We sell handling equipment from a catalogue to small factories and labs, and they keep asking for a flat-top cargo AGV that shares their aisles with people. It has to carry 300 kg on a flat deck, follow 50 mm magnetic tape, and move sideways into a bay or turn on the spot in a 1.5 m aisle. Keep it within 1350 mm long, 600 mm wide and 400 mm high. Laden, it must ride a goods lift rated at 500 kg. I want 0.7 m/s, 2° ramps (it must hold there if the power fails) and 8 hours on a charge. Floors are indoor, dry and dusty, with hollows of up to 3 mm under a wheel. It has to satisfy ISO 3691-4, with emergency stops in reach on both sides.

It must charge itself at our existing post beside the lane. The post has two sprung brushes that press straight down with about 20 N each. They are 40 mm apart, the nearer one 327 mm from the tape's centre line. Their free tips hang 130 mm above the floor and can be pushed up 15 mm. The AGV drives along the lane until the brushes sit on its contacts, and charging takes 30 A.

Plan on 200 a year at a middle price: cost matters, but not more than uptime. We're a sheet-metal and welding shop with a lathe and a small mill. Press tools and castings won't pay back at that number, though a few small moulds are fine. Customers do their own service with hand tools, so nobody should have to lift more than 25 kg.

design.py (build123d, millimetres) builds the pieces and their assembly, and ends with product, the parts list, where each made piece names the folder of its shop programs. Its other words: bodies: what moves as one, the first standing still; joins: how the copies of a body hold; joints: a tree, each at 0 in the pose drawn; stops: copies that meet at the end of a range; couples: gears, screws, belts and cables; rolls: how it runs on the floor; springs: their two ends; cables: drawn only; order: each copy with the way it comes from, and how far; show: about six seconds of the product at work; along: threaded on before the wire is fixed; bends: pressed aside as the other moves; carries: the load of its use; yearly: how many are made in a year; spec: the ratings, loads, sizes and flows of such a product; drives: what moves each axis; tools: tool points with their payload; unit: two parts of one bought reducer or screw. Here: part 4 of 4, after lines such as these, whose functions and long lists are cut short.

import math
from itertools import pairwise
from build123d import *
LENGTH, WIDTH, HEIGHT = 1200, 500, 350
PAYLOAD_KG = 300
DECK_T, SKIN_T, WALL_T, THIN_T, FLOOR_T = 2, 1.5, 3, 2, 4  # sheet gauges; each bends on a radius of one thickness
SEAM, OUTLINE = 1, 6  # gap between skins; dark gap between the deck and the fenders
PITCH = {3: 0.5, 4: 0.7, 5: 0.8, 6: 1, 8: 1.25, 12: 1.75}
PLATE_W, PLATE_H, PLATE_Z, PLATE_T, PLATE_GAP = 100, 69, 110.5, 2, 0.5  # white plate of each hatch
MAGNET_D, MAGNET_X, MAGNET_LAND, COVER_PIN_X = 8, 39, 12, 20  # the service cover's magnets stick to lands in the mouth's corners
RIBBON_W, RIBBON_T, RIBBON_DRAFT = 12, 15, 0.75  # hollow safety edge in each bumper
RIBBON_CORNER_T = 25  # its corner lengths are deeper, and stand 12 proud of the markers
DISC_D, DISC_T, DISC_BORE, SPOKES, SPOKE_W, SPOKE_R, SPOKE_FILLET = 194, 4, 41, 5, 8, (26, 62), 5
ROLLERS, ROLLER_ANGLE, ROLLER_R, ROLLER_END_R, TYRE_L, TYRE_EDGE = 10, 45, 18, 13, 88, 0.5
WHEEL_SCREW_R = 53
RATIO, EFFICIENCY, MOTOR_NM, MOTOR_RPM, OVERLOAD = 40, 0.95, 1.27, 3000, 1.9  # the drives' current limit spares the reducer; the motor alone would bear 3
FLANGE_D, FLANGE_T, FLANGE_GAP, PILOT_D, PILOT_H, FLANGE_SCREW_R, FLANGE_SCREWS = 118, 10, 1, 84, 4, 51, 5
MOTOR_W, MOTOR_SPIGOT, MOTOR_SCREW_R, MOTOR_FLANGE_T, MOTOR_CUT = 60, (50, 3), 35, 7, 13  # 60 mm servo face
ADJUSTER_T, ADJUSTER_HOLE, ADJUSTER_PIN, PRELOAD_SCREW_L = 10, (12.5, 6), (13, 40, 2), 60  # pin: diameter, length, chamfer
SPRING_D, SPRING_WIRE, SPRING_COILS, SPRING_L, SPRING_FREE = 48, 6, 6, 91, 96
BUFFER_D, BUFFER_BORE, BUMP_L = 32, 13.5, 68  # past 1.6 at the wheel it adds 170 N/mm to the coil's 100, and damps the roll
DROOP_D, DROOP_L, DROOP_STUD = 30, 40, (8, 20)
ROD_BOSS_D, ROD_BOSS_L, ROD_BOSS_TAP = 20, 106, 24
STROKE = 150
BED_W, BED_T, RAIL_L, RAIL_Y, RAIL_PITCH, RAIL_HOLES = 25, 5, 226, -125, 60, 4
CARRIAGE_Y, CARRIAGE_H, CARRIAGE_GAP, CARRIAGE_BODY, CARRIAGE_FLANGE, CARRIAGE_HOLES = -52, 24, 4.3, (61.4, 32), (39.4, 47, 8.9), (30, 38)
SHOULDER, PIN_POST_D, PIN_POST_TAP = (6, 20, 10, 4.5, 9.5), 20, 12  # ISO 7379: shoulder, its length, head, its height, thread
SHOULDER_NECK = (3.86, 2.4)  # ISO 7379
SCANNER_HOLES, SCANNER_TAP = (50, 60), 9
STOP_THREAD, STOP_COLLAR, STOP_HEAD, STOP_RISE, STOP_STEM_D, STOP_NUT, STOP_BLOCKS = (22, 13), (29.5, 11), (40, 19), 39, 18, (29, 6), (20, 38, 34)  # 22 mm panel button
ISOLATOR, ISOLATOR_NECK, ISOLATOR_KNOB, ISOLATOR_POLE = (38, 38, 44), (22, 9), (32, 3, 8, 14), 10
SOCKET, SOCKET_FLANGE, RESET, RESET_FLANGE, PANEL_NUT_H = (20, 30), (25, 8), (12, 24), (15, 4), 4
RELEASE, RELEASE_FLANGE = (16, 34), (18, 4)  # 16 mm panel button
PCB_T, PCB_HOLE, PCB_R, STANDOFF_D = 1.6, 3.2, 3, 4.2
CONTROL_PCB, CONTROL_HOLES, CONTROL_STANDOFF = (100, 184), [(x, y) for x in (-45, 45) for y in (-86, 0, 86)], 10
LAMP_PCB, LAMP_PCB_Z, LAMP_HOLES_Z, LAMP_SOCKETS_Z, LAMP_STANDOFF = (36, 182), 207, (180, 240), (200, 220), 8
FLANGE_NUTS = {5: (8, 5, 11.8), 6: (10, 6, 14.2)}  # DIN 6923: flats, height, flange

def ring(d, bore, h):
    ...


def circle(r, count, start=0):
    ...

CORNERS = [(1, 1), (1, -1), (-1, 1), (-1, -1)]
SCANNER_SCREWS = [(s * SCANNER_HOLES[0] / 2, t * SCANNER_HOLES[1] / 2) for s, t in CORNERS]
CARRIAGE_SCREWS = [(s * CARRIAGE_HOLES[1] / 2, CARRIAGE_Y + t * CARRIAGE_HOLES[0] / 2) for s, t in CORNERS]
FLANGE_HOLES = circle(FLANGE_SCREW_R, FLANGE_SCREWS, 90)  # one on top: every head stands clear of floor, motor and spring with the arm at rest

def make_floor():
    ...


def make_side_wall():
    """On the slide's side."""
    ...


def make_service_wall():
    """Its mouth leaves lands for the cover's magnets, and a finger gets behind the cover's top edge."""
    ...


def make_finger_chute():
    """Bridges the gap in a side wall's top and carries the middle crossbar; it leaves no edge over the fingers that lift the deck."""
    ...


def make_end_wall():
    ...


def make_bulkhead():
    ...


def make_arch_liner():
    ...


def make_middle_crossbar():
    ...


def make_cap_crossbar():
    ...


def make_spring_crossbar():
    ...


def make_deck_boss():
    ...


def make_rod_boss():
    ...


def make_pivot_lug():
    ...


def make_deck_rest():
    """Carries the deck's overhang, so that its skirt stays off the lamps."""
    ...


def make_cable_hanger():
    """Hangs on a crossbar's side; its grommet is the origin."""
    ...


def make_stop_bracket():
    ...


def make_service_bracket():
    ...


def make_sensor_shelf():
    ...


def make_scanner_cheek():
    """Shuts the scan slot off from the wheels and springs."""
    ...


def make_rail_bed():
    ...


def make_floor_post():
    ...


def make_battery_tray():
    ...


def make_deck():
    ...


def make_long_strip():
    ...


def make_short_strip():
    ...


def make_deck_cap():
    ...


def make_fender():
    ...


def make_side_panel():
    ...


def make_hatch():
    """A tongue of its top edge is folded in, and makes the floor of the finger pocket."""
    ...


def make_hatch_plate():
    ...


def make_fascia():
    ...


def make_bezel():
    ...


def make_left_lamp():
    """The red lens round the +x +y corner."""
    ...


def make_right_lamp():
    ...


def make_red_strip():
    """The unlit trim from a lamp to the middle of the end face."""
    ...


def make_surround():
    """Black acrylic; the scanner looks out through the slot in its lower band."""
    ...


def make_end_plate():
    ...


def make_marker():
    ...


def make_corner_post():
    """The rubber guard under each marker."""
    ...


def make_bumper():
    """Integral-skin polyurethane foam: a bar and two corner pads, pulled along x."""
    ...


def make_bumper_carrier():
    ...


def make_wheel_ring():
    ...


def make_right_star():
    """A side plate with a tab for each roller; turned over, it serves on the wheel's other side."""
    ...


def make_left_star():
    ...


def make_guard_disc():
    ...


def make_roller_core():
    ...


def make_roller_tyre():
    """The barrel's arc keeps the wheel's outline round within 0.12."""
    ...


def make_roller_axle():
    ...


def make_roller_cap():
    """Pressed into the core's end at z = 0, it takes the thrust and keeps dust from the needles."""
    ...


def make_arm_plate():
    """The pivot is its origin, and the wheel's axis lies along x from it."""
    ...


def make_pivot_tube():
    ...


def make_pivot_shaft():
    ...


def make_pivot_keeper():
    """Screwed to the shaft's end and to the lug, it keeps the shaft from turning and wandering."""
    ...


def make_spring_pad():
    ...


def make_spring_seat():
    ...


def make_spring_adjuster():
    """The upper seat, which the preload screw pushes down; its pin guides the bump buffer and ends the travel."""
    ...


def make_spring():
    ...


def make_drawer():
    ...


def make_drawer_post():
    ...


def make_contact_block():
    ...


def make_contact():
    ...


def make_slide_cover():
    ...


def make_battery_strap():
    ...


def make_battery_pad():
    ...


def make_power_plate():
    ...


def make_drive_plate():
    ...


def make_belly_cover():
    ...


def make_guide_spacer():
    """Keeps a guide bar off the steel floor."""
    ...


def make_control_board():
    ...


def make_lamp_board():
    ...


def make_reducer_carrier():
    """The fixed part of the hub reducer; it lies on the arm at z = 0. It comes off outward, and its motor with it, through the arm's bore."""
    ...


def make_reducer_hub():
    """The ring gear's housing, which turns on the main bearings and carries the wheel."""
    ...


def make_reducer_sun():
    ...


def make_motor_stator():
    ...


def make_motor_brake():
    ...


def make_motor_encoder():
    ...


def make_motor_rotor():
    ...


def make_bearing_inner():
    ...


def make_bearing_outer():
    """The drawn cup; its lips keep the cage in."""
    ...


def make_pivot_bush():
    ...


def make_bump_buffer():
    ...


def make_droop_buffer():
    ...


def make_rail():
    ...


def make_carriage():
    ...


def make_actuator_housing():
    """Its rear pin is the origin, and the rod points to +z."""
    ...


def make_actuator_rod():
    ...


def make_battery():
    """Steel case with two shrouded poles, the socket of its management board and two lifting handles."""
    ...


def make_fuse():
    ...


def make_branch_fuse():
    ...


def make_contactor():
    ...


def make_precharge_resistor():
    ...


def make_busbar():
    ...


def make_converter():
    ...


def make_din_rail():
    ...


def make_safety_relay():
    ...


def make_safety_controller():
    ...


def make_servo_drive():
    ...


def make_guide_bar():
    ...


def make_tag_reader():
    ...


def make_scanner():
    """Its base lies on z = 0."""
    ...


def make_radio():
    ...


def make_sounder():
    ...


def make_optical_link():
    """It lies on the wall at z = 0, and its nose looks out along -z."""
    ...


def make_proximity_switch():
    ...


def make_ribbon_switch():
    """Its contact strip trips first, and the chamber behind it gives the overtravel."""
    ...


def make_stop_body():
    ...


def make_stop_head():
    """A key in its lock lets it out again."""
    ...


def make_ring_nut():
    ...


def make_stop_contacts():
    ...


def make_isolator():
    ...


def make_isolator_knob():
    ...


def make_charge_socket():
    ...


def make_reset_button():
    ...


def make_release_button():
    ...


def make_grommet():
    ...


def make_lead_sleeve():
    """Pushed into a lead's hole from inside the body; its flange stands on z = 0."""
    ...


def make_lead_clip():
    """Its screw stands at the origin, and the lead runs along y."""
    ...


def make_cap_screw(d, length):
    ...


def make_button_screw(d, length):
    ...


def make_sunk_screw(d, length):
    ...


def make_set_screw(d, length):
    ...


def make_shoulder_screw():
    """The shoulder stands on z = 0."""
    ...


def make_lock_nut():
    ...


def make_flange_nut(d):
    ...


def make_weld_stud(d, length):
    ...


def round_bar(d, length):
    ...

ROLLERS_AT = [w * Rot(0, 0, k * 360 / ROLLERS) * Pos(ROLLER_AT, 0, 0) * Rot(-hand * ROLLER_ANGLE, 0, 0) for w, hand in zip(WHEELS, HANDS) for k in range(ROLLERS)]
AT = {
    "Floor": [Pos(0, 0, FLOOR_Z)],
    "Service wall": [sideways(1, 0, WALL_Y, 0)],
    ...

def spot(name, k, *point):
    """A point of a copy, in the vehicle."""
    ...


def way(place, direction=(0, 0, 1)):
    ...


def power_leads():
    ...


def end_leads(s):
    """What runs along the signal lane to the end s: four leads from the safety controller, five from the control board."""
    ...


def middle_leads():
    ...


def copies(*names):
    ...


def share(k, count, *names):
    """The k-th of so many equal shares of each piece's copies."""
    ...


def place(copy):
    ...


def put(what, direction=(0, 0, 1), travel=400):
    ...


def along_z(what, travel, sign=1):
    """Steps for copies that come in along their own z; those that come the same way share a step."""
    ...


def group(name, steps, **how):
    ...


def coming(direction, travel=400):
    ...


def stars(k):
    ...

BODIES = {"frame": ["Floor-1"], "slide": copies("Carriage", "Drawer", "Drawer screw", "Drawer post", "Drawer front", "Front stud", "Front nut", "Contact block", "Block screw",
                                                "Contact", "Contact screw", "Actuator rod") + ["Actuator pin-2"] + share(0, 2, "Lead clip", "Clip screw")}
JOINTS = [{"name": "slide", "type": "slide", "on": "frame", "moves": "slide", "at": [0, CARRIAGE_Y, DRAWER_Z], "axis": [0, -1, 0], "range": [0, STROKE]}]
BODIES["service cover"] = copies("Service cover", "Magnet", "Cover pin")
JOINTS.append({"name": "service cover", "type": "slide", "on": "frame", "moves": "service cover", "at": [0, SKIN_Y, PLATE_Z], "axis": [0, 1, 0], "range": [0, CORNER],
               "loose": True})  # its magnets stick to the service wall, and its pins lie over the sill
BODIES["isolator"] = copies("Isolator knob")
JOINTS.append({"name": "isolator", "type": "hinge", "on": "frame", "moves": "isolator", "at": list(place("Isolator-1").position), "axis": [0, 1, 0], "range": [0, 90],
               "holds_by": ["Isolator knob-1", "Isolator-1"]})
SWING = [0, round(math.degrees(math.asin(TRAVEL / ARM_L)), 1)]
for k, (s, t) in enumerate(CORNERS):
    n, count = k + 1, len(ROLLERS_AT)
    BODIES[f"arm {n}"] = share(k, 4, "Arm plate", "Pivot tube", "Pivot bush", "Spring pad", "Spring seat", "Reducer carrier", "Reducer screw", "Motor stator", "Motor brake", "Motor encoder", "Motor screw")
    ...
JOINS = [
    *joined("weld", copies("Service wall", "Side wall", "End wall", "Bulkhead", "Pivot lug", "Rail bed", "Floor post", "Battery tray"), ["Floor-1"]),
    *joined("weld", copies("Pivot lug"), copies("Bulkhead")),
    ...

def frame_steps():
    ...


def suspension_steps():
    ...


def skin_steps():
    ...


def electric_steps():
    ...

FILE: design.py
def wheel_steps():
    """The stars lie loose on the ring's spigots while the rollers go in; the bolts draw the tabs onto the axles."""
    steps = []
    for k, (s, t) in enumerate(CORNERS):
        out, (outer, inner) = (0, t, 0), stars(k)
        wheel = [{"put": share(k, 4, "Wheel ring")}, put([outer], out), put([inner], (0, -t, 0))]
        for r in range(k * ROLLERS, (k + 1) * ROLLERS):
            of = lambda *names: share(r, len(ROLLERS_AT), *names)
            axis = way(ROLLERS_AT[r])
            bearings = [put([a, b], way(place(a)), 20) for a, b in zip(of("Bearing inner"), of("Bearing outer"))]
            steps.append({"group": f"roller {r + 1}", "steps": [{"put": of("Roller core")}, put(of("Roller tyre"), axis, 100), *bearings, *along_z(of("Roller cap"), 10), put(of("Roller axle"), axis, 100)]})
            wheel += [put([f"@roller {r + 1}"], way(ROLLERS_AT[r], (1, 0, 0)), 60), *along_z(of("Roller screw"), 120), *along_z(of("Roller nut"), 15)]
        steps += [*group(f"wheel {k + 1}", wheel, **coming(out, 140)), put(share(k, 4, "Wheel screw"), out, 120), put(share(k, 4, "Guard disc"), out, 40), put(share(k, 4, "Disc screw"), out, 40)]
    return steps


ORDER = [*frame_steps(), *suspension_steps(), *skin_steps(), *electric_steps(), *wheel_steps(),
         put(["Deck-1"]), put(copies("Deck cap")), put(copies("Deck screw")), put(copies("Long strip", "Short strip")),
         *group("service cover", [{"put": copies("Service cover")}, *along_z(copies("Cover pin"), 20), *along_z(copies("Magnet"), 20, -1)], **coming((0, 1, 0), 40))]


# ================================================================ the product
def made(folder, material, finish, **more):
    return {"folder": folder, "material": material, "finish": finish, **more}


def bought(name, material, finish, grams, **more):
    return {"bought": name, "material": material, "finish": finish, "grams": grams, **more}


def tapped(d, places, start, stop, male=False, pitch=None):
    return [{"male": male, "d": d, "pitch": pitch or PITCH[d], "from": [x, y, start], "to": [x, y, stop]} for x, y in places]


def panel_thread(d, start, stop, male):
    return tapped(d, [(0, 0)], start, stop, male, {12: 0.75, 16: 1}.get(d, 1.5))


def weld_stud(d, length):
    return bought(f"weld stud M{d} x {length}, ISO 13918 PT, steel 4.8, copper plated", S235, "copper plated steel", d * d * length / 180, threads=tapped(d, [(0, 0)], 2, length, True))


def flange_nut(d):
    return bought(f"serrated flange nut M{d}, class 8, zinc plated, DIN 6923", "steel, class 8", "zinc steel", d ** 3 / 60, threads=tapped(d, [(0, 0)], 0, FLANGE_NUTS[d][1]))


def placed(piece, name):
    return [p * piece for p in AT[name]]


S235, DC01, TURNING_STEEL, SHEET_ALU, BAR_ALU = "mild steel S235", "steel DC01", "free-cutting steel 11SMnPb30", "aluminium 5052-H32", "aluminium 6061-T6"
S355, ACRYLIC, EPDM = "structural steel S355", "acrylic", "rubber EPDM"
AXLE_STEEL = "bearing steel 100Cr6"
STAR_STEEL = S355
WHITE, YELLOW, BLACK, CHARCOAL, GREY = "#f0f0f2 paint", "#d0cf28 paint", "#1e1e1e paint", "#2c2d2f paint", "#9b9b9e paint"
REDUCER = f"two-stage planetary wheel hub reducer {RATIO}:1, 93 N m, main bearings 4000 N, IP65"
MOTOR = "brushless servo motor 24 V 400 W 3000 rpm, 60 mm flange, with 2500-line encoder and spring holding brake 1.3 N m, good for 1000 emergency stops of 40 J"
RAIL = f"profile rail and carriage 15, flanged, {RAIL_L} long, 11.4 kN"
PUSH_N, PUSH_STALL_N, PUSH_SPEED = 100, 130, 25  # the control board's current limit keeps the closing drawer under 150 N
PUSH_ROD = f"electric linear actuator 24 V, {PUSH_N} N, {PUSH_SPEED} mm/s, stroke {STROKE}, self-locking, with adjustable limit switches"
STOP = "emergency stop button 22 mm, 40 mm head with flush lock, key release, 2 NC"
NEEDLE = "needle bearing HK1012, ISO 3245, 10 x 14 x 12, greased for life"
HOLD_TO_RUN = "push button 16 mm, momentary, 1 NO + 1 positively opening NC, 3 A 24 V"
EDGE = f"safety edge {RIBBON_W} x {RIBBON_T} with two linked corner lengths {RIBBON_W} x {RIBBON_CORNER_T}, contact ribbon on a hollow profile, 525 in all, 4-wire, 24 V, M8 plug"
MAIN_SWITCH, INLET, BUTTON = "rotary battery isolator switch 100 A 48 V, 22 mm hole", "charging socket 30 A, two poles and pilot, 20 mm hole", "push button 12 mm, momentary, 1 NO"
WHEEL_NM = MOTOR_NM * RATIO * EFFICIENCY
if __name__ == "__main__":
    assembly = Compound(children=[
        *placed(make_floor(), "Floor"),  # Floor
        *placed(make_bulkhead(), "Bulkhead"),  # Bulkhead
        *placed(make_side_wall(), "Side wall"),  # Side wall
        *placed(make_service_wall(), "Service wall"),  # Service wall
        *placed(make_finger_chute(), "Finger chute"),  # Finger chute
        *placed(make_end_wall(), "End wall"),  # End wall
        *placed(make_deck_rest(), "Deck rest"),  # Deck rest
        *placed(make_cable_hanger(), "Cable hanger"),  # Cable hanger
        *placed(make_arch_liner(), "Arch liner"),  # Arch liner
        *placed(make_middle_crossbar(), "Middle crossbar"),  # Middle crossbar
        *placed(make_cap_crossbar(), "Cap crossbar"),  # Cap crossbar
        *placed(make_spring_crossbar(), "Spring crossbar"),  # Spring crossbar
        *placed(make_deck_boss(), "Deck boss"),  # Deck boss
        *placed(make_pivot_lug(), "Pivot lug"),  # Pivot lug
        *placed(make_stop_bracket(), "Stop bracket"),  # Stop bracket
        *placed(make_service_bracket(), "Service bracket"),  # Service bracket
        *placed(make_sensor_shelf(), "Sensor shelf"),  # Sensor shelf
        *placed(make_scanner_cheek(), "Scanner cheek"),  # Scanner cheek
        *placed(make_rail_bed(), "Rail bed"),  # Rail bed
        *placed(make_floor_post(), "Floor post"),  # Floor post
        *placed(make_battery_tray(), "Battery tray"),  # Battery tray
        *placed(make_rod_boss(), "Rod boss"),  # Rod boss
        *placed(make_belly_cover(), "Belly cover"),  # Belly cover
        *placed(make_cap_screw(4, 6), "Belly screw"),  # Belly screw
        *placed(make_grommet(), "Grommet"),  # Grommet
        *placed(make_lead_sleeve(), "Lead sleeve"),  # Lead sleeve
        *placed(make_deck(), "Deck"),  # Deck
        *placed(make_long_strip(), "Long strip"),  # Long strip
        *placed(make_short_strip(), "Short strip"),  # Short strip
        *placed(make_deck_cap(), "Deck cap"),  # Deck cap
        *placed(make_sunk_screw(8, 30), "Deck screw"),  # Deck screw
        *placed(make_fender(), "Fender"),  # Fender
        *placed(make_side_panel(), "Side panel"),  # Side panel
        *placed(make_hatch(), "Hatch"),  # Hatch
        *placed(make_hatch_plate(), "Service cover"),  # Service cover
        *placed(round_bar(MAGNET_D, SKIN_T + PLATE_GAP), "Magnet"),  # Magnet
        *placed(make_weld_stud(5, 10), "Cover pin"),  # Cover pin
        *placed(make_fascia(), "Fascia"),  # Fascia
        *placed(make_bezel(), "Bezel"),  # Bezel
        *placed(make_left_lamp(), "Left lamp"),  # Left lamp
        *placed(make_right_lamp(), "Right lamp"),  # Right lamp
        *placed(make_red_strip(), "Red strip"),  # Red strip
        *placed(make_surround(), "Surround"),  # Surround
        *placed(make_end_plate(), "End plate"),  # End plate
        *placed(make_marker(), "Green marker"),  # Green marker
        *placed(make_marker(), "Amber marker"),  # Amber marker
        *placed(make_corner_post(), "Corner post"),  # Corner post
        *placed(make_weld_stud(5, 10), "Side stud"),  # Side stud
        *placed(make_weld_stud(5, 10), "Hatch stud"),  # Hatch stud
        *placed(make_weld_stud(5, 10), "End stud"),  # End stud
        *placed(make_flange_nut(5), "Skin nut"),  # Skin nut
        *placed(make_bumper(), "Bumper"),  # Bumper
        *placed(make_bumper_carrier(), "Bumper carrier"),  # Bumper carrier
        *placed(make_ribbon_switch(), "Ribbon switch"),  # Ribbon switch
        *placed(make_weld_stud(6, 10), "Bumper stud"),  # Bumper stud
        *placed(make_flange_nut(6), "Bumper nut"),  # Bumper nut
        *placed(make_arm_plate(), "Arm plate"),  # Arm plate
        *placed(make_pivot_tube(), "Pivot tube"),  # Pivot tube
        *placed(make_pivot_bush(), "Pivot bush"),  # Pivot bush
        *placed(make_pivot_shaft(), "Pivot shaft"),  # Pivot shaft
        *placed(make_pivot_keeper(), "Pivot keeper"),  # Pivot keeper
        *placed(make_button_screw(5, 12), "Keeper screw"),  # Keeper screw
        *placed(make_button_screw(8, 16), "Pivot screw"),  # Pivot screw
        *placed(make_spring_pad(), "Spring pad"),  # Spring pad
        *placed(make_spring_seat(), "Spring seat"),  # Spring seat
        *placed(make_spring(), "Spring"),  # Spring
        *placed(make_spring_adjuster(), "Spring adjuster"),  # Spring adjuster
        *placed(make_bump_buffer(), "Bump buffer"),  # Bump buffer
        *placed(make_droop_buffer(), "Droop buffer"),  # Droop buffer
        *placed(make_set_screw(12, PRELOAD_SCREW_L), "Preload screw"),  # Preload screw
        *placed(make_reducer_carrier(), "Reducer carrier"),  # Reducer carrier
        *placed(make_reducer_hub(), "Reducer hub"),  # Reducer hub
        *placed(make_reducer_sun(), "Reducer sun"),  # Reducer sun
        *placed(make_cap_screw(6, 18), "Reducer screw"),  # Reducer screw
        *placed(make_motor_stator(), "Motor stator"),  # Motor stator
        *placed(make_motor_brake(), "Motor brake"),  # Motor brake
        *placed(make_motor_encoder(), "Motor encoder"),  # Motor encoder
        *placed(make_motor_rotor(), "Motor rotor"),  # Motor rotor
        *placed(make_cap_screw(5, 16), "Motor screw"),  # Motor screw
        *placed(make_wheel_ring(), "Wheel ring"),  # Wheel ring
        *placed(make_right_star(), "Right star"),  # Right star
        *placed(make_left_star(), "Left star"),  # Left star
        *placed(make_cap_screw(6, 100), "Wheel screw"),  # Wheel screw
        *placed(make_guard_disc(), "Guard disc"),  # Guard disc
        *placed(make_sunk_screw(4, 8), "Disc screw"),  # Disc screw
        *placed(make_roller_core(), "Roller core"),  # Roller core
        *placed(make_roller_tyre(), "Roller tyre"),  # Roller tyre
        *placed(make_roller_axle(), "Roller axle"),  # Roller axle
        *placed(make_bearing_inner(), "Bearing inner"),  # Bearing inner
        *placed(make_bearing_outer(), "Bearing outer"),  # Bearing outer
        *placed(make_roller_cap(), "Roller cap"),  # Roller cap
        *placed(make_cap_screw(6, 110), "Roller screw"),  # Roller screw
        *placed(make_lock_nut(), "Roller nut"),  # Roller nut
        *placed(make_rail(), "Rail"),  # Rail
        *placed(make_carriage(), "Carriage"),  # Carriage
        *placed(make_cap_screw(4, 14), "Rail screw"),  # Rail screw
        *placed(make_drawer(), "Drawer"),  # Drawer
        *placed(make_cap_screw(5, 10), "Drawer screw"),  # Drawer screw
        *placed(make_drawer_post(), "Drawer post"),  # Drawer post
        *placed(make_hatch_plate(), "Drawer front"),  # Drawer front
        *placed(make_weld_stud(5, 10), "Front stud"),  # Front stud
        *placed(make_flange_nut(5), "Front nut"),  # Front nut
        *placed(make_contact_block(), "Contact block"),  # Contact block
        *placed(make_sunk_screw(4, 12), "Block screw"),  # Block screw
        *placed(make_contact(), "Contact"),  # Contact
        *placed(make_sunk_screw(4, 25), "Contact screw"),  # Contact screw
        *placed(make_actuator_housing(), "Actuator housing"),  # Actuator housing
        *placed(make_actuator_rod(), "Actuator rod"),  # Actuator rod
        *placed(make_shoulder_screw(), "Actuator pin"),  # Actuator pin
        *placed(make_proximity_switch(), "Proximity switch"),  # Proximity switch
        *placed(make_cap_screw(3, 6), "Proximity screw"),  # Proximity screw
        *placed(make_lead_clip(), "Lead clip"),  # Lead clip
        *placed(make_cap_screw(3, 6), "Clip screw"),  # Clip screw
        *placed(ring(STANDOFF_D, 3, CONTROL_STANDOFF), "Clip standoff"),  # Clip standoff
        *placed(make_slide_cover(), "Slide cover"),  # Slide cover
        *placed(make_cap_screw(4, 6), "Cover screw"),  # Cover screw
        *placed(make_battery(), "Battery"),  # Battery
        *placed(make_battery_strap(), "Battery strap"),  # Battery strap
        *placed(make_battery_pad(), "Battery pad"),  # Battery pad
        *placed(make_cap_screw(4, 6), "Strap screw"),  # Strap screw
        *placed(make_power_plate(), "Power plate"),  # Power plate
        *placed(make_cap_screw(4, 10), "Power plate screw"),  # Power plate screw
        *placed(make_fuse(), "Main fuse"),  # Main fuse
        *placed(make_branch_fuse(), "Charge fuse"),  # Charge fuse
        *placed(make_branch_fuse(), "Logic fuse"),  # Logic fuse
        *placed(make_branch_fuse(), "Sense fuse"),  # Sense fuse
        *placed(make_contactor(), "Contactor"),  # Contactor
        *placed(make_precharge_resistor(), "Precharge resistor"),  # Precharge resistor
        *placed(make_cap_screw(3, 8), "Resistor screw"),  # Resistor screw
        *placed(make_busbar(), "Busbar block"),  # Busbar block
        *placed(make_converter(), "Converter"),  # Converter
        *placed(make_cap_screw(4, 10), "Switchgear screw"),  # Switchgear screw
        *placed(make_din_rail(), "DIN rail"),  # DIN rail
        *placed(make_cap_screw(4, 6), "DIN rail screw"),  # DIN rail screw
        *placed(make_safety_relay(), "Safety relay"),  # Safety relay
        *placed(make_safety_controller(), "Safety controller"),  # Safety controller
        *placed(make_drive_plate(), "Drive plate"),  # Drive plate
        *placed(make_weld_stud(5, 12), "Drive stud"),  # Drive stud
        *placed(make_flange_nut(5), "Drive nut"),  # Drive nut
        *placed(make_servo_drive(), "Servo drive"),  # Servo drive
        *placed(make_cap_screw(4, 10), "Drive screw"),  # Drive screw
        *placed(make_control_board(), "Control board"),  # Control board
        *placed(ring(STANDOFF_D, 3, CONTROL_STANDOFF), "Control standoff"),  # Control standoff
        *placed(make_cap_screw(3, 6), "Control board screw"),  # Control board screw
        *placed(make_lamp_board(), "Lamp board"),  # Lamp board
        *placed(ring(STANDOFF_D, 3, LAMP_STANDOFF), "Lamp standoff"),  # Lamp standoff
        *placed(make_cap_screw(3, 6), "Lamp board screw"),  # Lamp board screw
        *placed(make_guide_spacer(), "Guide spacer"),  # Guide spacer
        *placed(make_guide_bar(), "Guide bar"),  # Guide bar
        *placed(make_cap_screw(4, 25), "Guide screw"),  # Guide screw
        *placed(make_tag_reader(), "Tag reader"),  # Tag reader
        *placed(make_cap_screw(4, 25), "Reader screw"),  # Reader screw
        *placed(make_scanner(), "Scanner"),  # Scanner
        *placed(make_cap_screw(5, 10), "Scanner screw"),  # Scanner screw
        *placed(make_radio(), "Radio"),  # Radio
        *placed(make_sounder(), "Sounder"),  # Sounder
        *placed(make_cap_screw(3, 6), "Shelf screw"),  # Shelf screw
        *placed(make_optical_link(), "Optical link"),  # Optical link
        *placed(make_cap_screw(3, 6), "Link screw"),  # Link screw
        *placed(make_stop_body(), "Stop body"),  # Stop body
        *placed(make_stop_head(), "Stop head"),  # Stop head
        *placed(make_ring_nut(), "Stop nut"),  # Stop nut
        *placed(make_stop_contacts(), "Stop contacts"),  # Stop contacts
        *placed(make_isolator(), "Isolator"),  # Isolator
        *placed(make_isolator_knob(), "Isolator knob"),  # Isolator knob
        *placed(make_ring_nut(), "Isolator nut"),  # Isolator nut
        *placed(make_charge_socket(), "Charge socket"),  # Charge socket
        *placed(ring(SOCKET_FLANGE[0], SOCKET[0], PANEL_NUT_H), "Socket nut"),  # Socket nut
        *placed(make_reset_button(), "Reset button"),  # Reset button
        *placed(ring(RESET_FLANGE[0], RESET[0], PANEL_NUT_H), "Reset nut"),  # Reset nut
        *placed(make_release_button(), "Release button"),  # Release button
        *placed(ring(RELEASE_FLANGE[0] + SEAM, RELEASE[0], PANEL_NUT_H), "Release nut"),  # Release nut
    ])

product = {
    "name": "Flat-top cargo AGV, 300 kg",
    "yearly": 200,
    "pieces": {
        "Floor": made("floor", S235, CHARCOAL),
        "Bulkhead": made("bulkhead", S355, CHARCOAL),
        "Side wall": made("side_wall", S235, CHARCOAL),
        "Service wall": made("service_wall", S235, CHARCOAL),
        "Finger chute": made("finger_chute", S235, CHARCOAL),
        "End wall": made("end_wall", S235, CHARCOAL),
        "Deck rest": made("deck_rest", S235, CHARCOAL),
        "Cable hanger": made("cable_hanger", S235, CHARCOAL),
        "Arch liner": made("arch_liner", S235, CHARCOAL),
        "Middle crossbar": made("middle_crossbar", S235, CHARCOAL),
        "Cap crossbar": made("cap_crossbar", S235, CHARCOAL),
        "Spring crossbar": made("spring_crossbar", S235, CHARCOAL),
        "Deck boss": made("deck_boss", S235, CHARCOAL),
        "Pivot lug": made("pivot_lug", S235, CHARCOAL),
        "Stop bracket": made("stop_bracket", S235, CHARCOAL),
        "Service bracket": made("service_bracket", S235, CHARCOAL),
        "Sensor shelf": made("sensor_shelf", S235, CHARCOAL),
        "Scanner cheek": made("scanner_cheek", S235, CHARCOAL),
        "Rail bed": made("rail_bed", S235, CHARCOAL),
        "Floor post": made("floor_post", S235, CHARCOAL),
        "Battery tray": made("battery_tray", S235, CHARCOAL),
        "Rod boss": made("rod_boss", S235, CHARCOAL, threads=tapped(12, [(0, 0)], ROD_BOSS_TAP - ROD_BOSS_L, -ROD_BOSS_L)),
        "Belly cover": made("belly_cover", SHEET_ALU, "aluminium"),
        "Belly screw": {"bought": "ISO4762 M4x6"},
        "Grommet": bought("rubber grommet for a 40 mm hole, 40 x 32, 3 mm panel", "rubber", "black rubber", 6),
        "Lead sleeve": bought("push-in rubber grommet for a 16 mm hole, 12 mm bore", "rubber", "black rubber", 0.8),
        "Deck": made("deck", S355, WHITE),
        "Long strip": made("long_strip", EPDM, "#454547 rubber"),
        "Short strip": made("short_strip", EPDM, "#8e8e8e rubber"),
        "Deck cap": made("deck_cap", BAR_ALU, WHITE),
        "Deck screw": {"bought": "ISO10642 M8x30", "finish": WHITE},
        "Fender": made("fender", DC01, YELLOW),
        "Side panel": made("side_panel", DC01, YELLOW),
        "Hatch": made("hatch", DC01, BLACK),
        "Service cover": made("hatch_plate", DC01, WHITE),
        "Magnet": {"bought": "MAGNET 8x2"},
        "Cover pin": bought("weld pin 5 x 10, ISO 13918 UT, steel 4.8, copper plated", S235, "copper plated steel", 1.6),
        "Fascia": made("fascia", DC01, YELLOW),
        "Bezel": made("bezel", DC01, "#666666 paint"),
        "Left lamp": made("left_lamp", ACRYLIC, "#98202a plastic"),
        "Right lamp": made("right_lamp", ACRYLIC, "#98202a plastic"),
        "Red strip": made("red_strip", ACRYLIC, "#98202a plastic"),
        "Surround": made("surround", ACRYLIC, "#232323 plastic"),
        "End plate": made("end_plate", ACRYLIC, "#e4e4e4 plastic"),
        "Green marker": made("marker", "PC", "#62c8a0 plastic"),
        "Amber marker": made("marker", "PC", "#dcb020 plastic"),
        "Corner post": made("corner_post", EPDM, "black rubber"),
        "Side stud": weld_stud(5, 10),
        "Hatch stud": weld_stud(5, 10),
        "End stud": weld_stud(5, 10),
        "Skin nut": flange_nut(5),
        "Bumper": made("bumper", "foam", "#2a2a2a rubber"),
        "Bumper carrier": made("bumper_carrier", S235, BLACK),
        "Ribbon switch": bought(EDGE, "PVC", "black plastic", 82),
        "Bumper stud": weld_stud(6, 10),
        "Bumper nut": flange_nut(6),
        "Arm plate": made("arm_plate", S355, CHARCOAL),
        "Pivot tube": made("pivot_tube", S355, CHARCOAL),
        "Pivot bush": bought("flanged composite bush 16 x 18 x 17, flange 24", "mild steel strip with sintered bronze and PTFE lining", "tin-plated steel", 8.3),
        "Pivot shaft": made("pivot_shaft", "steel C45", "ground steel"),
        "Pivot keeper": made("pivot_keeper", S235, "zinc steel"),
        "Keeper screw": {"bought": "ISO7380 M5x12"},
        "Pivot screw": {"bought": "ISO7380 M8x16"},
        "Spring pad": made("spring_pad", S235, CHARCOAL),
        "Spring seat": made("spring_seat", TURNING_STEEL, "zinc steel"),
        "Spring": made("spring", "spring steel", "blackened steel"),
        "Spring adjuster": made("spring_adjuster", TURNING_STEEL, "zinc steel"),
        "Bump buffer": bought(f"cellular polyurethane spring {BUFFER_D} x {BUFFER_BORE} x {BUMP_L}, 650 kg/m3, 50 N/mm", "polyurethane foam", "#c8742a rubber", 29),
        "Droop buffer": bought(f"rubber stop buffer {DROOP_D} x {DROOP_L}, stud M8 x {DROOP_STUD[1]}, 55 Shore A", "rubber", "black rubber", 48, threads=tapped(8, [(0, 0)], 0, -DROOP_STUD[1], True)),
        "Preload screw": {"bought": f"ISO4026 M12x{PRELOAD_SCREW_L}"},
        "Reducer carrier": bought(REDUCER, "steel", "blackened steel", 2050, threads=tapped(6, FLANGE_HOLES, 0, FLANGE_T) + tapped(5, circle(MOTOR_SCREW_R, 4, 45), -PILOT_H, FLANGE_T - 2)),
        "Reducer hub": bought(REDUCER, "steel", "blackened steel", 2250, threads=tapped(6, circle(WHEEL_SCREW_R, SPOKES), 2 * FLANGE_T + FLANGE_GAP, FLANGE_T + FLANGE_GAP)),
        "Reducer sun": bought(REDUCER, "steel", "steel", 200),
        "Reducer screw": {"bought": "ISO4762 M6x18"},
        "Motor stator": bought(MOTOR, "aluminium and steel", BLACK, 900),
        "Motor brake": bought(MOTOR, "steel", "blackened steel", 400),
        "Motor encoder": bought(MOTOR, "PA6-GF30", "black plastic", 90),
        "Motor rotor": bought(MOTOR, "steel", "steel", 340),
        "Motor screw": {"bought": "ISO4762 M5x16"},
        "Wheel ring": made("wheel_ring", BAR_ALU, "black anodised aluminium"),
        "Right star": made("right_star", STAR_STEEL, BLACK),
        "Left star": made("left_star", STAR_STEEL, BLACK),
        "Wheel screw": {"bought": "ISO4762 M6x100", "finish": "blackened steel"},
        "Guard disc": made("guard_disc", SHEET_ALU, GREY),
        "Disc screw": {"bought": "ISO10642 M4x8", "finish": GREY},
        "Roller core": made("roller_core", S235, "phosphated steel"),
        "Roller tyre": made("roller_tyre", "TPU", "#bfa81e plastic"),
        "Roller axle": made("roller_axle", AXLE_STEEL, "ground steel"),
        "Bearing inner": bought(NEEDLE, "bearing steel 100Cr6 needles in a steel cage", "bright steel", 2.16),
        "Bearing outer": bought(NEEDLE, "case-hardened sheet steel", "bright steel", 2.64),
        "Roller cap": made("roller_cap", "acetal (POM)", "black plastic"),
        "Roller screw": {"bought": "ISO4762 M6x110", "finish": "blackened steel"},
        "Roller nut": {"bought": "ISO7040 M6", "finish": "blackened steel"},
        "Rail": bought(RAIL, "bearing steel", "ground steel", 330),
        "Carriage": bought(RAIL, "bearing steel", "ground steel", 170, threads=tapped(5, CARRIAGE_SCREWS, CARRIAGE_H, CARRIAGE_H - CARRIAGE_FLANGE[2])),
        "Rail screw": {"bought": "ISO4762 M4x14"},
        "Drawer": made("drawer", S355, BLACK),
        "Drawer screw": {"bought": "ISO4762 M5x10"},
        "Drawer post": made("drawer_post", S235, BLACK),
        "Drawer front": made("hatch_plate", DC01, WHITE),
        "Front stud": weld_stud(5, 10),
        "Front nut": flange_nut(5),
        "Contact block": made("contact_block", "acetal (POM)", "black plastic"),
        "Block screw": {"bought": "ISO10642 M4x12"},
        "Contact": made("contact", "copper", "silver"),
        "Contact screw": {"bought": "ISO10642 M4x25"},
        "Actuator housing": bought(PUSH_ROD, "aluminium and zinc", "aluminium", 480),
        "Actuator rod": bought(PUSH_ROD, "stainless steel", "chrome", 170),
        "Actuator pin": bought("shoulder screw 6 x 20, M5, ISO 7379, 12.9", "steel", "blackened steel", 8, threads=tapped(5, [(0, 0)], -SHOULDER_NECK[1], -SHOULDER[4], True)),
        "Proximity switch": bought("inductive proximity sensor, block type, 4 mm, PNP, 24 V", "PBT", "orange plastic", 25),
        "Proximity screw": {"bought": "ISO4762 M3x6"},
        "Lead clip": bought("nylon P-clip 6 mm, 10 wide, M3, black", "PA6", "black plastic", 0.8),
        "Clip screw": {"bought": "ISO4762 M3x6"},
        "Clip standoff": {"bought": "STANDOFF M3x10"},
        "Slide cover": made("slide_cover", SHEET_ALU, "aluminium"),
        "Cover screw": {"bought": "ISO4762 M4x6"},
        "Battery": bought("lithium iron phosphate battery 25.6 V 70 Ah, 200 A peak, with BMS protection, thermistor and CAN port", "steel case", BLACK, 17000),
        "Battery strap": made("battery_strap", S235, "zinc steel"),
        "Battery pad": made("battery_pad", "foam", "black rubber"),
        "Strap screw": {"bought": "ISO4762 M4x6"},
        "Power plate": made("power_plate", SHEET_ALU, "aluminium"),
        "Power plate screw": {"bought": "ISO4762 M4x10"},
        "Main fuse": bought("MIDI fuse 100 A 32 V, ISO 8820-5 SF30, breaks 2 kA, in covered holder", "PA6-GF30", "black plastic", 60),
        "Charge fuse": bought("blade fuse 40 A 32 V in covered holder", "PA6-GF30", "black plastic", 35),
        "Logic fuse": bought("blade fuse 10 A 32 V in covered holder", "PA6-GF30", "black plastic", 35),
        "Sense fuse": bought("blade fuse 1 A 32 V in covered holder", "PA6-GF30", "black plastic", 35),
        "Contactor": bought("sealed DC contactor 100 A, coil 24 V 4 W, with mirror contact", "PA6-GF30", "black plastic", 190),
        "Precharge resistor": bought("wirewound resistor 4.7 ohm 25 W, aluminium housed", "aluminium", "gold anodised aluminium", 14),
        "Resistor screw": {"bought": "ISO4762 M3x8"},
        "Busbar block": bought("covered two-pole distribution block 125 A, with 25 A branch fuses", "PA6-GF30", "grey plastic", 210),
        "Converter": bought("isolated DC/DC converter 18-36 V to 24 V 100 W, current limited", "aluminium", "aluminium", 230),
        "Switchgear screw": {"bought": "ISO4762 M4x10"},
        "DIN rail": bought("mounting rail EN 60715 35 x 7.5, 96 long", "steel", "zinc steel", 34),
        "DIN rail screw": {"bought": "ISO4762 M4x6"},
        "Safety relay": bought("two-channel safety relay 24 V, 3 NO + 1 NC, 6 A", "PA6", "yellow plastic", 190),
        "Safety controller": bought("configurable safety controller 24 V, PL e, 20 inputs, 4 output pairs 2 A, 8 signal outputs, speed and SS1 ramp monitor, CANopen", "PA6", "yellow plastic", 300),
        "Drive plate": made("drive_plate", SHEET_ALU, "aluminium"),
        "Drive stud": weld_stud(5, 12),
        "Drive nut": flange_nut(5),
        "Servo drive": bought("servo drive 24 V 20 A, 60 A peak, CANopen, regenerative, with safe torque off, quick-stop and torque-limit inputs and encoder output", "aluminium", "#3a3d42 paint", 320),
        "Drive screw": {"bought": "ISO4762 M4x10"},
        "Control board": made("control_board", "FR4", "green"),
        "Control standoff": {"bought": "STANDOFF M3x10"},
        "Control board screw": {"bought": "ISO4762 M3x6"},
        "Lamp board": made("lamp_board", "FR4", "white"),
        "Lamp standoff": {"bought": "STANDOFF M3x8"},
        "Lamp board screw": {"bought": "ISO4762 M3x6"},
        "Guide spacer": made("guide_spacer", SHEET_ALU, "aluminium"),
        "Guide bar": bought("magnetic guide sensor 160 mm, 16 points, CANopen, 24 V, M8 plug", "potted aluminium", BLACK, 110),
        "Guide screw": {"bought": "ISO4762 M4x25"},
        "Tag reader": bought("RFID tag reader 125 kHz, RS-485, 24 V, M8 plug", "ABS", "black plastic", 110),

        "Reader screw": {"bought": "ISO4762 M4x25"},
        "Scanner": bought("safety laser scanner 5 m, IEC 61496 type 3, PL d, two OSSD, switched protective and warning fields, 24 V 6 W", "aluminium and PC", "black plastic", 800,
                          threads=tapped(5, SCANNER_SCREWS, 0, SCANNER_TAP)),
        "Scanner screw": {"bought": "ISO4762 M5x10"},
        "Radio": bought("Wi-Fi client with aerial, RS-485, 24 V", "ABS", "grey plastic", 70),
        "Sounder": bought("piezo sounder 24 V 90 dB", "ABS", "black plastic", 30),
        "Shelf screw": {"bought": "ISO4762 M3x6"},
        "Optical link": bought("infrared docking link, RS-485, 24 V", "PC", "black plastic", 15),
        "Link screw": {"bought": "ISO4762 M3x6"},
        "Stop body": bought(STOP, "pa6", "black plastic", 14, threads=panel_thread(STOP_THREAD[0], -STOP_THREAD[1], 0, True)),
        "Stop head": bought(STOP, "pa6", "#a8201c plastic", 26),
        "Stop nut": bought(STOP, "pa6", "grey plastic", 4, threads=panel_thread(STOP_THREAD[0], -THIN_T - STOP_NUT[1], -THIN_T, False)),
        "Stop contacts": bought(STOP, "pa6", "grey plastic", 28),
        "Isolator": bought(MAIN_SWITCH, "PA6-GF30", "black plastic", 120, threads=panel_thread(ISOLATOR_NECK[0], 0, ISOLATOR_NECK[1], True)),
        "Isolator knob": bought(MAIN_SWITCH, "PA6-GF30", "red plastic", 12),
        "Isolator nut": bought(MAIN_SWITCH, "PA6-GF30", "black plastic", 4, threads=panel_thread(ISOLATOR_NECK[0], -THIN_T - STOP_NUT[1], -THIN_T, False)),
        "Charge socket": bought(INLET, "PA6", "black plastic", 25, threads=panel_thread(SOCKET[0], -SOCKET[1] / 2, 0, True)),
        "Socket nut": bought(INLET, "brass", "nickel", 5, threads=panel_thread(SOCKET[0], 0, PANEL_NUT_H, False)),
        "Reset button": bought(BUTTON, "PA6", "blue plastic", 8, threads=panel_thread(RESET[0], -RESET[1] / 2, 0, True)),
        "Reset nut": bought(BUTTON, "brass", "nickel", 2, threads=panel_thread(RESET[0], 0, PANEL_NUT_H, False)),
        "Release button": bought(HOLD_TO_RUN, "PA6", "yellow plastic", 12, threads=panel_thread(RELEASE[0], -RELEASE[1] / 2, 0, True)),
        "Release nut": bought(HOLD_TO_RUN, "brass", "nickel", 3, threads=panel_thread(RELEASE[0], 0, PANEL_NUT_H, False)),
    },
    "bodies": BODIES,
    "joins": JOINS,
    "joints": JOINTS,
    "stops": [*[{"joint": f"swing {k + 1}", "at": end, "between": [f"{moving}-{k + 1}", f"{fixed}-{k + 1}"]}
                for k in range(4) for end, moving, fixed in zip(SWING, ("Spring pad", "Spring seat"), ("Droop buffer", "Spring adjuster"))],
              *[{"joint": "slide", "at": end, "between": ["Actuator rod-1", "Actuator housing-1"]} for end in (0, STROKE)]],
    "bends": [[f"Bump buffer-{k + 1}", f"Spring seat-{k + 1}"] for k in range(4)],
    "couples": [{"follows": f"rotor {k + 1}", "drive": f"wheel {k + 1}", "ratio": -RATIO, "between": [f"Reducer sun-{k + 1}", f"Reducer hub-{k + 1}"], "unit": True} for k in range(4)],
    "springs": [{"copy": f"Spring-{k + 1}", "from": [f"arm {k + 1}", list(spot("Spring", k, 0, 0, 0))], "to": ["frame", list(spot("Spring", k, 0, 0, SPRING_L))]} for k in range(4)],
    "drives": [*[{"joint": f"wheel {k + 1}", "by": [f"Motor stator-{k + 1}", f"Motor rotor-{k + 1}"], "rated": round(WHEEL_NM), "peak": round(WHEEL_NM * OVERLOAD, -1),
                  "speed": MOTOR_RPM * 6 / RATIO, "brake": True} for k in range(4)],
               {"joint": "slide", "by": ["Actuator housing-1", "Actuator rod-1"], "rated": PUSH_N, "peak": PUSH_STALL_N, "speed": PUSH_SPEED}],
    "tools": [{"on": "Deck-1", "at": [0, 0, HEIGHT], "payload_kg": PAYLOAD_KG}],
    "rolls": {"along": [1, 0, 0], "wheels": [[f"wheel {k + 1}", *share(k, 4, "Roller tyre")] for k in range(4)]},
    "carries": [{"on": ["Deck-1"], "newtons": round(PAYLOAD_KG * 9.81)}],
    # Rails: the battery gives 25.6 V, 70 A rated and 200 A peak, through the 100 A main fuse and the isolator (16 mm2); a dead short draws 1.5 kA.
    #   Drive rail: isolator, contactors 1 and 2 in series, busbar block, one fused 2 x 4 mm2 feed for each servo drive (20 A; its current limit is set at 38 A in the motor).
    #     Contactor 1 closes first and fills the drives through the resistor; contactor 2 bridges it 0.3 s later.
    #   Logic rail: isolator, 10 A fuse, converter; it gives 24 V, 4 A, to the control board, the safety controller with its scanners, and the safety relay.
    #   Brake rail, 24 V, 1.2 A: converter, two contacts of the safety relay in series, one cable to each brake.
    #   Safe rail, 24 V, 0.7 A: an output of the safety controller; it alone feeds the slide's H-bridge and the coil of contactor 3. A diode on the board
    #     keeps the bridge's capacitors off it, so that the output sees its own test pulses.
    #   Charge rail, 30 A in 6 mm2: isolator, 40 A fuse, then the socket, or contactor 3 and the slide's contacts.
    #   Sense lead, 5 mA: 6 mm2 from the contacts' pole of contactor 3 to the 1 A fuse beside it, and only then 0.25 mm2 to the board's "post" socket.
    # Each servo drive feeds its motor and reads its encoder; CAN comes from the board's "drives" sockets. A yellow cable brings it quick stop, torque limit and safe
    #   torque off from the safety controller, and takes the encoder's pulses back: the controller limits the speed and picks the scanners' fields by them.
    # The board makes its own 5 V and 3.3 V. It reads the guide bars, the battery's charge, current and temperature and the safety controller's state (CAN),
    #   the tag reader, radio and optical links (RS-485), and the proximity switches, the safe rail, the post's voltage and contactor 3's mirror contact
    #   (optocouplers); it switches the lamps, the sounder and contactor 3, and runs the actuator. Its "module" socket is free for a top module.
    #   Each bus socket has a TVS array. Plugs of one series and pin count have the same supply pins: XH for buses (4), lamps (3) and sounder (2), XA for the
    #   safety controller (4), proximity switches (3) and actuator (2), PH for contactor 3 (4) and the sense lead (2), VH for the supply.
    # The four stop buttons, the scanners' OSSD pairs, the two safety edges and the charge socket's pilot go to the safety controller, in two channels and past
    #   the board's firmware. Any of them opens the safe rail and starts a stop of category 1 (SS1): the motors brake on the drives' quick-stop ramp, 1.5 m/s2,
    #   which takes 17 of a wheel's 48 N m laden, uses 36% of the rollers' grip, and returns 21 A at most to the battery. Only at standstill does the controller
    #   take the torque off and open the brake rail, so the brakes hold and don't slip. A stop button or the pilot then drops contactors 1 and 2 as well.
    #   If a wheel lags the ramp by 0.1 s, or the supply fails, the torque goes off and the brakes close at once: 38 J each, and the wheels may skid.
    #   The controller counts such stops. At each start and every 8 hours each motor pulls 1 N m against its closed brake; if one turns, the vehicle stays locked.
    #   After a field or an edge it goes on by itself once the way has been clear for 2 s; after a stop button it wants the key and the reset button.
    # A warning field of 1.5 m slows it to 0.3 m/s. From 0.8 m/s it stops in 0.32 m (0.13 s, then the ramp), on the brakes alone in 0.30 m; the protective field
    #   is then 0.6 m long. The edges stand 11.5 or more proud of all that is hard, at the corners too, and trip in 2; from its docking speed, 0.05 m/s, it needs 7.3.
    # The flanks have no sensor. It goes sideways and turns on the spot only on level floor that is marked as a hazard zone (ISO 3691-4), with lamps and sounder on,
    #   at 0.3 m/s, and at 0.05 m/s within 0.5 m of a rack or conveyor. The safety controller then holds the drives to 10 N m a wheel, 394 N of thrust,
    #   and stops it if a wheel is held back.
    # The release button is hold-to-run: its NO contact feeds the brakes through the safety relay's NC contact, so that a stopped vehicle can be pushed, and they
    #   close when it is let go. Its NC contact has a lead of its own to the safety controller, which gives no torque and takes no reset while that is open,
    #   so a button that sticks or welds keeps the vehicle from starting. With a flat or isolated battery, a 24 V pack or the charger in the socket feeds it.
    # To charge, it puts the slide out and creeps until the post's sprung brushes have climbed the contacts; contactor 3 closes only once the post's voltage is read.
    # The red and black leads between battery, fuses, switches, busbar, converter and charge points are single cores.
    "cables": [*power_leads(), *end_leads(1), *end_leads(-1), *middle_leads()],
    "order": ORDER,
    "show": [{"move": {"roll": 900}, "seconds": 2}, {"move": {"slide": STROKE}, "seconds": 1.2}, {"light": True, "seconds": 0.6},
             {"move": {"slide": 0}, "seconds": 1}, {"move": {"roll": 0}, "seconds": 2}],
    "spec": {"size": [LENGTH, WIDTH, HEIGHT], "grams": 125000, "volts": 25.6, "run_hours": 8},
}
